**3U vented blanking panel for 19-inch racks**

**Who needs it, and why**
- Data-room technicians close unused rack height but must let some air through. Screwed panels are slow to move, so they get left off.

**Goals**
- Fits and comes off from the front, by hand, without tools, with the rack running.
- Stays at its own 3U with empty space below it.
- Matt black, to match the racks.

**Must fit (IEC 60297 / EIA-310)**
- Front 482.6 mm wide and 132.55 mm high.
- Rails 1.5 to 3 mm thick, with a clear opening of 450 mm.
- 9.5 mm square holes, 465.1 ±1.6 mm apart across the rack. The first and last lie 6.35 mm inside the 3U's boundaries.

**Targets**
- No more than 8 mm in front of the rails (doors) and 20 mm behind their front faces (cables).
- Mass up to 0.7 kg, to hold in place with one hand.
- Open area at least 14% of the front. A 5 mm rod must not pass.
- Goes on from 2 mm off line in any direction, with no more than 40 N at each end.
- Release takes no more than 20 N from any finger.
- Stays on under a 100 N pull and a 250 N sideways knock.

**Environment**
- Indoors, dry, 10 to 45 °C.

**Volume and cost**
- 5,000 a year.
- Works cost up to €9, with tooling spread over three years.

**Who makes it**
- A rack and enclosure firm with its own sheet-metal cutting, forming, welding, machining and paint line. Regular suppliers cover fasteners, extrusions, die castings, springs, rubber, plastic mouldings, labels and packaging.

**Design reasoning**

**What the rack and the technician ask**

The panel weighs little, so handling sets the loads: 100 N outward, 250 N sideways, and the push that fits it. The rails offer three things to hold: a front face, an inner edge and square holes. I give each one job.

**Holding on without screws**

1. **Two sprung slide latches, one near each end, hook behind the rails.** Captive thumbscrews also need no tools, but cage nuts must go in first, and finger-sized heads about 10 mm high break the 8 mm limit. A fixed hook at one end with one latch at the other would save a latch. The panel would then have to shift sideways by the hook's overlap, about 3 mm, and the tabs below allow 1.2 mm.

2. **Four tabs stand in the first and last square holes and carry the weight.** A latch behind a smooth rail edge can slide down it. The tabs are 8.7 mm wide in 9.5 mm holes, which leaves 0.33 mm up and down after 70 µm of powder. Sideways, their knees have 1.2 mm before they meet the holes' inner edges. Holes at the wide end of the tolerance take 0.8 mm of that.

**One sheet for face, stand-off and tabs**

3. **Folded steel, DC01, 1.2 mm.** A moulded panel would need a tool 483 mm wide, too dear for 5,000 a year. Each end of the sheet is hemmed 8.5 mm to the rear, 3.6 mm thick. The tabs grow from the hem's free edge, so they need no weld and leave no hole in the face.

4. **The sideways knock and the mass fix the thickness.** Two tabs share 250 N. Each sees 125 N × 1.6 mm = 200 N·mm on a section modulus of 2.09 mm³, or 96 MPa, plus 12 MPa direct: 108 MPa. DC01 may yield from 140 MPa. At 1.0 mm the same sum gives 144 MPa. At 1.5 mm the product weighs about 730 g.

5. **Flanges 9 mm deep stiffen the top and bottom.** They are 433 mm long and pass the 450 mm opening with 8.5 mm at each end. Relief slits 1.2 mm wide and 4 mm deep run past the bend.

**Air between the latches**

6. **Three rows of 33 slots, 3.5 × 30 mm.** Each opens 102 mm², so 99 open 101 cm², or 15.8% of the front. The pitch of 10 mm leaves 6.5 mm webs. In the middle row, two more slots would run under the drawn-back latches.

**A latch that finds the rail, then grips it**

7. **Stroke 6 mm.** At their rest stops the pawl tips are 459.6 mm apart, 4.8 mm past each rail edge. On a rail the wedge below holds them back, which leaves about 2.7 to 3.8 mm. Drawn back they are 447.6 mm apart, which clears each edge by 1.2 mm, the tabs' sideways play.

8. **The pawl's back slopes at 35° to the push.** It starts about 3 mm inside the rail's edge, so it still meets the rail when the panel is 2 mm off line. It ends 20 mm behind the panel's face, or 16.4 mm behind the rail's front. A 20° slope would push on more lightly but would end more than 27 mm behind the rail's front, over the limit.

9. **A square ledge takes the pull, and a wedge takes up the rail's thickness.** The ledge is 2.4 mm long and lies 3.6 mm behind the rail's front, so a 3 mm rail fits. Being square to the pull, it gives no force that opens the latch. The 35° wedge at its root presses the rail against the hem and stops rattle.

10. **A finger pocket serves as release and handle.** It is 26.5 × 20 mm and 13 mm deep, with a closed floor. The bezel around it is 2 mm thick, so the product stands 5.6 mm in front of the rails.

11. **The cutout is 39.5 × 25.5 mm.** Its length is 29.5 mm of latch body, 6 mm of stroke and 4 mm for the folded spring. The 47 × 28 mm bezel hides it over the whole stroke.

12. **The latch is one acetal moulding, the same for both ends.** It is symmetrical about its middle, so half a turn makes it left or right, and one mould serves 10,000 a year. A lip and a snap leg hold it behind the sheet, with no clip or screw. ABS is cheaper and takes a good matt black face, while acetal's matt black needs a sample of its own. But acetal slides more easily, and the push to fit, checked below, outweighs both.

**The spring in 10 mm of room**

13. **A double torsion spring of 0.8 mm stainless wire.** It bears on the cutout's edge, only 1.2 mm thick, where a compression coil would slip off. Two coils give about 60 N·mm/rad. Wound up 40° (0.70 rad) on a lever of 5.5 mm, they push with about 7.5 N. At full stroke it is about 13 N.

**Making it**

- **Panel:** turret punched, with a cluster tool for the slots. A progressive die for so large a blank would not pay at 5,000 a year, and a laser would spend its time piercing 99 slots. Punched face up, it has its burr at the rear. Tabs are bent first, then the hems, then the flanges. Textured black powder follows.
- **Latch:** injection moulded in two halves that part along its middle, with one slide for the face and pocket. This asks for 0.5° of draft on the body, 2° in the pocket, and a cored pawl.
- **Latch spring:** coiled and bent on a wire former, to our drawing. Stainless needs no plating.
- **Bought in:** latches and springs, both to drawing. There are no fasteners.

**Putting it together**

1. Coat and inspect the panel. Latches go in after the oven.
2. Squeeze a spring and slide it into each latch from the side.
3. Tilt the latch 22° and feed its pawl through the cutout from the front. Behind the sheet it is longer than the cutout, so it cannot go straight in. A throat beside the lip makes room for the tilt.
4. Press the inner end until the snap leg clicks behind the sheet.
5. Fit the second latch facing the other way. Work both, and try the panel on gauge rails.

**Check against the brief**

- **Front size and rail fit:** met, 482.6 × 132.55 mm.
- **Projection:** met, 5.6 mm in front and 16.4 mm behind.
- **Mass:** met, 590 g.
- **Open area and 5 mm rod:** met, 15.8% and 3.5 mm slots.
- **Holds its height with nothing below:** met, on four tabs.
- **Start from 2 mm off line:** to be tested on gauge rails. The tabs' lean and 2.5 mm tip chamfers allow at least 2.4 mm. More than 1.2 mm off sideways, though, one latch reaches its stop before its pawl is past the rail, and its slope must shift the panel the rest of the way.
- **Push of 40 N at each end:** to be tested. I estimate 17 to 25 N at a friction coefficient of 0.2 to 0.3, but 49 N at 0.4, which would miss. ABS on textured powder can reach 0.4, so the latch is acetal, which should stay near 0.2 to 0.3.
- **Release up to 20 N:** about 13 N from the spring; friction to be tested.
- **Pull of 100 N:** to be tested. Shared evenly, each ledge takes 50 N, and the snap leg about 50 × 9.6 / 46 = 10 N. Pulled at one pocket, that end takes nearly all 100 N, so the test must include it.
- **Sideways 250 N:** 108 MPa in the tabs, below yield. The far pawl keeps about 2.7 mm behind its rail at the worst tolerances. Met by calculation.
- **Tool-free, rack running:** met; both latches are drawn and the panel comes straight out.
- **Matt black:** textured black powder and black latch mouldings; the match to the racks is to be checked on a sample.
- **Indoors, dry, 10 to 45 °C:** met. Acetal serves to about 90 °C, and from 20 to 45 °C the 24.8 mm latch body grows about 0.07 mm in a cutout 0.7 mm wider.
- **Cost:** not costed. Quotes for latches and springs, steel and powder, our shop times and each panel's share of the tooling over three years must be added up against the €9 before release. One latch mould, no welds, no fasteners and no large die serve it.

**Weak spots I accept, and one open point**

- It must be pushed on at its ends. I estimate that 55 N in the middle takes the shallow flanges to about 0.85 of yield; to be tested.
- On a 1.5 mm rail a pull moves the panel about 2 mm before the ledge bears. With such rails more than about 452 mm apart, the wedges no longer stop rattle.
- It does not fit tapped or round-hole rails.
- The powder insulates, so the panel is not bonded to the rack. This stays open: the buyer must say whether his racks need a bond. If so, the panel needs an earthing point, which isn't in the model yet.

design.py (build123d, millimetres) builds the pieces and their assembly, and ends with product, the parts list, where each made piece names the folder of its shop programs. Its other words: bodies: what moves as one, the first standing still; joints: a tree, each at 0 in the pose drawn; flexible: thin and springy; stops: copies that meet at the end of a range; springs: their two ends; order: each copy with the way it comes from, and how far; show: about six seconds of the product at work; stands: false if it is held, hung or bolted down; mounted: what a wall, door or bench holds; part_of: the larger machine; limbs: a latch, tab or flap that bends as part of its piece; yearly: how many are made in a year; spec: the ratings, loads, sizes and flows of such a product; tools: tool points with their payload.

FILE: design.py
"""Vented tool-free blanking panel for a 19-inch rack, 3U."""
from math import acos, atan2, cos, degrees, hypot, radians, sin, tan

from build123d import *


# EIA-310 19-inch rack with square holes
RACK_UNIT, UNITS, UNIT_GAP, RACK_OPENING = 44.45, 3, 0.8, 450
HOLE, HOLE_SPAN, FIRST_HOLE = 9.5, 465.1, 6.35

# Panel. Its hems lie on the rails, and their tabs stand in the first and last holes of the 3U.
WIDTH, HEIGHT = 482.6, UNITS * RACK_UNIT - UNIT_GAP
SHEET, BEND_R = 1.2, 1.5
FLANGE_L, FLANGE_D, CORNER_R = 433, 9, 1.5
HEM_L, HEM_R = 8.5, SHEET / 2
TAB_W = HOLE - UNIT_GAP
TAB_R, TAB_BEND = 1, 115  # a tab leans toward its hole's middle, and so leads in sideways
TAB_L, TAB_CHAMFER = 4.5, 2.5  # past the bend; the chamfers lead in up and down
SIDE_PLAY = 1.2  # from a tab's knee to its hole's inner edge, for rails up to 2 too far apart
RELIEF_W, RELIEF_D = 1.2, 4  # bend reliefs, as wide as the narrowest punch
SLOT_W, SLOT_L = 3.5, 30
SLOTS, SLOT_PITCH, ROWS, ROW_PITCH = 33, 10, 3, 40
CUTOUT_L, CUTOUT_W = 39.5, 25.5
HEM_T, HEM_X = 2 * (SHEET + HEM_R), WIDTH / 2 - HEM_L
KNEE_X, TAB_Z = (HOLE_SPAN - HOLE) / 2 + SIDE_PLAY, UNITS * RACK_UNIT / 2 - FIRST_HOLE
TAB_ROOT_X = KNEE_X + TAB_R + SHEET  # where a tab's bend begins

# Latch: x points to the rail from the bezel's outer edge, y into the rack from the panel's face.
LATCH_X = 219
BEZEL_L, BEZEL_W, BEZEL_T, BEVEL, BEZEL_R = 47, 28, 2, 1.2, 1.5
POCKET_L, POCKET_W, POCKET_D, POCKET_LAND = 26.5, 20, 13, 8
POCKET_R, FLOOR_R, RIM_R, POCKET_DRAFT = 2, 1.2, 0.6, 2
TUB_W, TUB_D, WALL, RIB, EDGE_R, DRAFT = 24.8, 12.5, 1.5, 1.2, 0.5, 0.5
GUIDE_D, RECESS_D = 3, 1  # the tub's sides are thinned behind the band that runs in the cutout
STROKE, STOP_W = 6, 14  # the stop passes between the spring's feet
GAP = SHEET + 0.4  # lip and snap leg lie behind the coated sheet
GRIP, LEDGE = HEM_T + 3.6, 2.4  # the pawl hooks behind an EIA-310 rail 1.5 to 3 thick
WEDGE = 35  # from the pull; below the ledge it presses the rail against the hem
NOSE, SLOPE, HEEL_D, HEEL_L = 0.8, 35, 20, 3  # the pawl's lead-in finds a rail from 3 off centre
NECK_T, WEB = 2, 1.8  # the pawl's wall under the throat, and its middle web
TILT, THROAT_D, THROAT_R = 22, 4.4, 1  # the throat lets the latch tilt into its cutout
SNAP_T, SNAP_CATCH, SNAP_R, SNAP_SWING = 1.4, 0.8, 7, 5
SNAP_BEVEL = 40  # the leg's end is bevelled along its swing, and so clears the sheet as it springs out
NOSE_X = RACK_OPENING / 2 - SIDE_PLAY + STROKE - LATCH_X  # drawn back, the nose clears the rail by the tabs' play
OUTER_X = WALL - POCKET_LAND  # the tub's outer wall, which rests on the cutout's outer edge
INNER_X = -POCKET_LAND - POCKET_L - WALL  # the tub's inner wall
EDGE_X = OUTER_X - CUTOUT_L  # the cutout's inner edge
STOP_X = EDGE_X + STROKE
CUTOUT_X = LATCH_X + OUTER_X - CUTOUT_L / 2
TAPER = tan(radians(DRAFT))

# Double torsion spring: its two feet lie along the cutout's inner edge, its bridge on the tub.
WIRE, COIL_R, COILS, COIL_PITCH, SPRING_W = 0.8, 2, 10, 0.85, 23.6
LEG, FOOT, BRIDGE_LEG, BRIDGE_Y, WIRE_BEND_R = 8, 3.6, 6.1, 2.4, 1.6
PRELOAD, PLAY = 40, 0.15  # degrees that it is wound up as fitted, and room round its coils
TIP = Vector(EDGE_X + WIRE / 2, WIRE / 2)
BRIDGE = Vector(INNER_X + BRIDGE_Y * tan(radians(POCKET_DRAFT)) - WIRE / 2, BRIDGE_Y)
ROOM_R = COIL_R + WIRE / 2 + PLAY


def coil_centre(travel):
    """Where the coils lie in the latch when it is drawn back by travel."""
    tip = TIP + (travel, 0)
    span, to_tip, to_bridge = BRIDGE - tip, hypot(LEG, COIL_R), hypot(BRIDGE_LEG, COIL_R)
    angle = acos((span.length**2 + to_tip**2 - to_bridge**2) / (2 * span.length * to_tip))
    return tip + span.normalized().rotate(Axis.Z, degrees(angle)) * to_tip


COIL = coil_centre(0)
LEAN = degrees(atan2(COIL.X - TIP.X, COIL.Y - TIP.Y) - atan2(COIL_R, LEG))
BRIDGE_LEAN = degrees(atan2(BRIDGE.X - COIL.X, COIL.Y - BRIDGE.Y) - atan2(COIL_R, BRIDGE_LEG))
WRAP = 360 * COILS + 180 - LEAN - BRIDGE_LEAN
COIL_L = COIL_PITCH * WRAP / 360


def make_panel():
    with BuildPart() as tab:
        with BuildSketch():
            with BuildLine():
                root = Line((HEM_X, HEM_T - SHEET / 2), (TAB_ROOT_X, HEM_T - SHEET / 2))
                knee = JernArc(root @ 1, root % 1, TAB_R + SHEET / 2, -TAB_BEND)
                PolarLine(knee @ 1, TAB_L, direction=knee % 1)
            trace(line_width=SHEET)
        extrude(amount=TAB_W / 2, both=True)
        chamfer(tab.faces().sort_by(Axis.Y)[-1].edges().sort_by(SortBy.LENGTH)[:2], TAB_CHAMFER)
        mirror(about=Plane.YZ)
    with BuildPart() as panel:
        # Face with its two flanges
        with BuildSketch(Plane.YZ) as channel:
            Rectangle(FLANGE_D, HEIGHT, align=(Align.MIN, Align.CENTER))
            fillet(channel.vertices().group_by(Axis.X)[0], BEND_R + SHEET)
            with Locations((SHEET + FLANGE_D, 0)):
                RectangleRounded(2 * FLANGE_D, HEIGHT - 2 * SHEET, BEND_R, mode=Mode.SUBTRACT)
        extrude(amount=FLANGE_L / 2, both=True)
        fillet(panel.edges().filter_by(Axis.Z).group_by(Axis.Y)[-1], CORNER_R)
        # Ears, hemmed to the rear
        with BuildSketch():
            with Locations((0, HEM_T / 2)):
                SlotOverall(WIDTH, HEM_T)
                SlotOverall(WIDTH - 2 * SHEET, 2 * HEM_R, mode=Mode.SUBTRACT)
                Rectangle(2 * HEM_X, HEM_T, align=(Align.CENTER, Align.MIN), mode=Mode.SUBTRACT)
                Rectangle(FLANGE_L, HEM_T, mode=Mode.SUBTRACT)
        extrude(amount=HEIGHT / 2, both=True)
        # Tabs on the hems' edges
        with Locations((0, 0, TAB_Z), (0, 0, -TAB_Z)):
            add(tab.part)
        # Vents, latch cutouts and bend reliefs
        with BuildSketch(Plane.XZ):
            with GridLocations(SLOT_PITCH, ROW_PITCH, SLOTS, ROWS):
                SlotOverall(SLOT_L, SLOT_W, rotation=90)
            with GridLocations(2 * CUTOUT_X, 0, 2, 1):
                Rectangle(CUTOUT_L, CUTOUT_W)
            with GridLocations(FLANGE_L + RELIEF_W, HEIGHT, 2, 2):
                SlotOverall(2 * RELIEF_D, RELIEF_W, rotation=90)
        extrude(amount=-SHEET, mode=Mode.SUBTRACT)
    return panel.part


def on_slope(y, inset=0):
    """The point at depth y on the pawl's sloping back, or inset from it."""
    return NOSE_X - inset / cos(radians(SLOPE)) - (y - GRIP - NOSE) * tan(radians(SLOPE)), y


def on_wedge(y, inset=0):
    """The point at depth y on the wedge that runs from the lip to the ledge, or inset from it."""
    return NOSE_X - LEDGE - inset / cos(radians(WEDGE)) - (GRIP - y) * tan(radians(WEDGE)), y


def on_snap(y, outset=0):
    """The point at depth y on the snap leg's inner face, or outset from it; it leans like the spring's legs."""
    return COIL.X - (ROOM_R + outset) / cos(radians(LEAN)) + (y - COIL.Y) * tan(radians(LEAN)), y


def make_latch():
    # The spring pocket's floor follows the coils, which roll deeper as the legs close.
    fall = (coil_centre(STROKE) - COIL).normalized()
    floor = Axis(COIL + fall.rotate(Axis.Z, 90) * ROOM_R, fall)
    seat = [floor.intersect(Axis(start, Vector(0, 1).rotate(Axis.Z, -lean)))
            for start, lean in ((on_snap(0), LEAN), ((INNER_X, 0), POCKET_DRAFT))]
    catch_x, knee = EDGE_X - SNAP_CATCH, on_snap(TUB_D, SNAP_T)
    catch_y = (catch_x - on_snap(0, SNAP_T)[0]) / tan(radians(LEAN))
    bevel_y = GAP + SNAP_CATCH * tan(radians(SNAP_BEVEL))
    throat, nose, heel = (OUTER_X + EDGE_R, THROAT_D), on_slope(GRIP + NOSE), on_slope(HEEL_D)
    back = (heel[0] - HEEL_L, HEEL_D)
    with BuildPart() as latch:
        # Tub with lip, cored pawl, snap leg and spring pocket
        with BuildSketch() as side:
            Polygon((OUTER_X, -BEZEL_T / 2), (OUTER_X, GAP), throat, (0, GAP), on_wedge(GAP), on_wedge(GRIP),
                    (NOSE_X, GRIP), nose, heel, back, (OUTER_X, TUB_D), knee, (catch_x, catch_y), (catch_x, bevel_y),
                    (EDGE_X, GAP), on_snap(GAP), *seat, (INNER_X, -BEZEL_T / 2), align=None)
            for corners, radius in (([knee], SNAP_R), (seat, ROOM_R), ([heel, back], WALL), ([throat], THROAT_R),
                                    ([on_wedge(GRIP), nose, (OUTER_X, TUB_D)], EDGE_R)):
                fillet([side.vertices().sort_by_distance(corner)[0] for corner in corners], radius)
            with BuildSketch(mode=Mode.SUBTRACT) as core:
                Polygon((OUTER_X + EDGE_R, THROAT_D + NECK_T), (0, GAP + NECK_T), on_wedge(GAP + NECK_T, NECK_T),
                        on_slope(GRIP + NECK_T, WALL), on_slope(HEEL_D - WALL, WALL), (back[0] + EDGE_R, HEEL_D - WALL),
                        (OUTER_X + EDGE_R, TUB_D - NECK_T), align=None)
                fillet(core.vertices(), EDGE_R)
        extrude(amount=TUB_W / 2)
        draft(latch.faces().filter_by(Plane.XY, reverse=True), Plane.XY, DRAFT)
        with BuildSketch(Plane.XY.offset(TUB_W / 2)):
            with Locations((INNER_X + WALL, GUIDE_D)):
                RectangleRounded(POCKET_L, TUB_D, POCKET_R, align=Align.MIN)
        extrude(amount=-RECESS_D, mode=Mode.SUBTRACT)
        # Stop that meets the cutout's inner edge at the end of the stroke
        with BuildSketch():
            with Locations((STOP_X, GAP)):
                Rectangle(RIB, GAP + BEZEL_T / 2, align=(Align.MIN, Align.MAX))
        extrude(amount=STOP_W / 2, taper=DRAFT)
        mirror(about=Plane.XY)
        # Web in the pawl
        with BuildSketch():
            offset(core.sketch, WALL / 2)
        extrude(amount=WEB / 2, both=True)
        # Rib that backs the stop
        with BuildSketch():
            with Locations((STOP_X + RIB / 2, GAP - EDGE_R)):
                Rectangle(INNER_X - STOP_X, GAP, align=(Align.MIN, Align.MAX))
        extrude(amount=RIB / 2, both=True)
        # Bezel, its back drafted from the middle
        with BuildPart() as bezel:
            with BuildSketch(Plane.XZ):
                RectangleRounded(BEZEL_L, BEZEL_W, BEZEL_R, align=(Align.MAX, Align.CENTER))
            extrude(amount=BEZEL_T)
            chamfer(bezel.faces().sort_by(Axis.Y)[0].edges(), BEVEL)
            with BuildSketch(Plane.YZ):
                Polygon((0, 0), (-TAPER * BEZEL_W, -BEZEL_W), (WALL, 0), (-TAPER * BEZEL_W, BEZEL_W), align=None)
            extrude(amount=-BEZEL_L, mode=Mode.SUBTRACT)
        # Finger pocket
        with BuildPart(mode=Mode.SUBTRACT) as pocket:
            with BuildSketch(Plane.XZ.offset(BEZEL_T)):
                with Locations((-POCKET_LAND, 0)):
                    RectangleRounded(POCKET_L, POCKET_W, POCKET_R, align=(Align.MAX, Align.CENTER))
            extrude(amount=-POCKET_D)
            draft(pocket.faces().filter_by(Plane.XZ, reverse=True), Plane.XZ.offset(BEZEL_T), -POCKET_DRAFT)
            fillet(pocket.faces().sort_by(Axis.Y)[-1].edges(), FLOOR_R)
        fillet(latch.faces().sort_by(Axis.Y)[0].inner_wires()[0].edges(), RIM_R)
    return latch.part


def make_latch_spring():
    """As fitted, in the latch's coordinates."""
    tip = TIP - (0, 0, SPRING_W / 2)
    coil = Location((COIL.X, COIL.Y, tip.Z), 180 - LEAN) * Helix(COIL_PITCH, COIL_L, COIL_R, lefthand=True)
    toe = tip + (0, 0, FOOT)
    with BuildPart() as spring:
        with BuildLine() as path:
            FilletPolyline(toe, tip, coil @ 0, radius=WIRE_BEND_R)
            add(coil)
            FilletPolyline(coil @ 1, BRIDGE + (0, 0, tip.Z + COIL_L), BRIDGE, radius=WIRE_BEND_R)
            mirror(about=Plane.XY)
        with BuildSketch(Plane(toe, z_dir=tip - toe)):
            Circle(WIRE / 2)
        sweep(path=path.wire())
    return spring.part


if __name__ == "__main__":
    panel, latch, spring = make_panel(), make_latch(), make_latch_spring()
    right, left = Location((LATCH_X, 0, HEIGHT / 2)), Location((-LATCH_X, 0, HEIGHT / 2), (0, 180, 0))
    assembly = Compound(children=[
        Location((0, 0, HEIGHT / 2)) * panel,  # Panel-1
        right * latch,  # Latch-1
        left * latch,  # Latch-2
        right * spring,  # Latch spring-1
        left * spring,  # Latch spring-2
    ])

# Each end of the panel: its latch's name, its copies' number, and the way to its rail along x.
ENDS = (("right latch", 1, 1), ("left latch", 2, -1))


def placed(way, x, y, z=0):
    """A point of a latch in the product."""
    return [way * (LATCH_X + x), y, HEIGHT / 2 + way * z]


def fitting(name, n, way):
    """The spring goes into the latch from the side; the latch is tilted in pawl first, then pressed home."""
    tilt = radians(TILT)
    return [{"group": name, "steps": [{"put": [f"Latch-{n}"]}, {"put": [f"Latch spring-{n}"], "from": [0, 0, 1], "travel": BEZEL_W}]},
            {"put": [f"@{name}"], "turn": {"at": placed(way, 0, 0), "axis": [0, 0, way], "angle": TILT},
             "path": [[way * OUTER_X, 0, 0], [-way * TUB_D * cos(tilt), -TUB_D * sin(tilt), 0], [0, -2 * HEEL_D, 0]]}]


product = {
    "name": "Vented tool-free blanking panel, 19 inch, 3U",
    "yearly": 5000,
    "pieces": {
        "Panel": {"folder": "panel", "material": "steel DC01", "finish": "#161616 paint"},  # textured powder
        "Latch": {"folder": "latch", "material": "acetal (POM)", "finish": "#2c2c2c plastic"},
        "Latch spring": {"folder": "latch_spring", "material": "stainless spring steel 301", "finish": "stainless steel", "flexible": True},
    },
    "bodies": {"panel": ["Panel-1"], **{name: [f"Latch-{n}", f"Latch spring-{n}"] for name, n, _ in ENDS}},
    # At 0 a latch lies on its rest stop; in a rack the rail holds it up to 2.1 back, on the wedge.
    "joints": [{"name": name, "type": "slide", "on": "panel", "moves": name, "at": placed(way, 0, 0), "axis": [-way, 0, 0],
                "range": [0, STROKE]} for name, _, way in ENDS],
    "stops": [{"joint": name, "at": at, "between": [f"Latch-{n}", "Panel-1"]} for name, n, _ in ENDS for at in (0, STROKE)],
    "limbs": [{"name": f"{name} snap leg", "of": f"Latch-{n}", "at": placed(way, COIL.X, TUB_D - WALL), "axis": [0, 0, way],
               "range": [0, SNAP_SWING], "box": [[-BEZEL_L, SHEET, -BEZEL_W / 2], [COIL.X, TUB_D, BEZEL_W / 2]]} for name, n, way in ENDS],
    "springs": [{"copy": f"Latch spring-{n}", "from": ["panel", placed(way, TIP.X, TIP.Y, SPRING_W / 2 - FOOT)],
                 "to": [name, placed(way, BRIDGE.X, BRIDGE.Y, SPRING_W / 2 - COIL_L - WIRE_BEND_R)]} for name, n, way in ENDS],
    "order": [{"put": ["Panel-1"]}, *[step for end in ENDS for step in fitting(*end)]],
    "show": [{"move": {"right latch": STROKE}, "seconds": 1}, {"move": {"right latch": 0}, "seconds": 0.5},
             {"move": {"left latch": STROKE}, "seconds": 1}, {"move": {"left latch": 0}, "seconds": 0.5},
             {"move": {"right latch": STROKE, "left latch": STROKE}, "seconds": 2},
             {"move": {"right latch": 0, "left latch": 0}, "seconds": 1}],
    "stands": False,
    "mounted": ["Panel-1"],  # not bolted: its four tabs stand in the rails' holes, and the pawls keep them there
    "part_of": "19-inch rack",
    "spec": {
        "size": [WIDTH, BEZEL_T + HEEL_D, HEIGHT],
        "grams": 590,
        "mates": [["Panel-1", "rack 19 3U"]],
        "swap": {"pull": [0, -1, 0], "grip": "Latch-1", "release": "right latch", "tools": False},  # both latches at once
        "air": {"in": [0, -1, 0]},  # it passes either way, as the rack's pressure drives it
        "work": [{"drive": name, "by": "finger", "out": name, "travel": STROKE} for name, _, _ in ENDS],
        "loads": [
            # A pull of 100 on the two ledges; 250 sideways on the two tabs of one end; 100 upward on one tab
            *[{"on": f"Latch-{n}", "newtons": 50, "way": [0, 1, 0], "at": placed(way, NOSE_X - LEDGE / 2, GRIP)} for _, n, way in ENDS],
            *[{"on": "Panel-1", "newtons": 125, "way": [1, 0, 0], "at": [KNEE_X, HEM_T + TAB_R, HEIGHT / 2 + z]} for z in (TAB_Z, -TAB_Z)],
            {"on": "Panel-1", "newtons": 100, "way": [0, 0, 1], "at": [KNEE_X + SHEET / 2, HEM_T + TAB_R, HEIGHT / 2 + TAB_Z - TAB_W / 2]},
        ],
    },
}
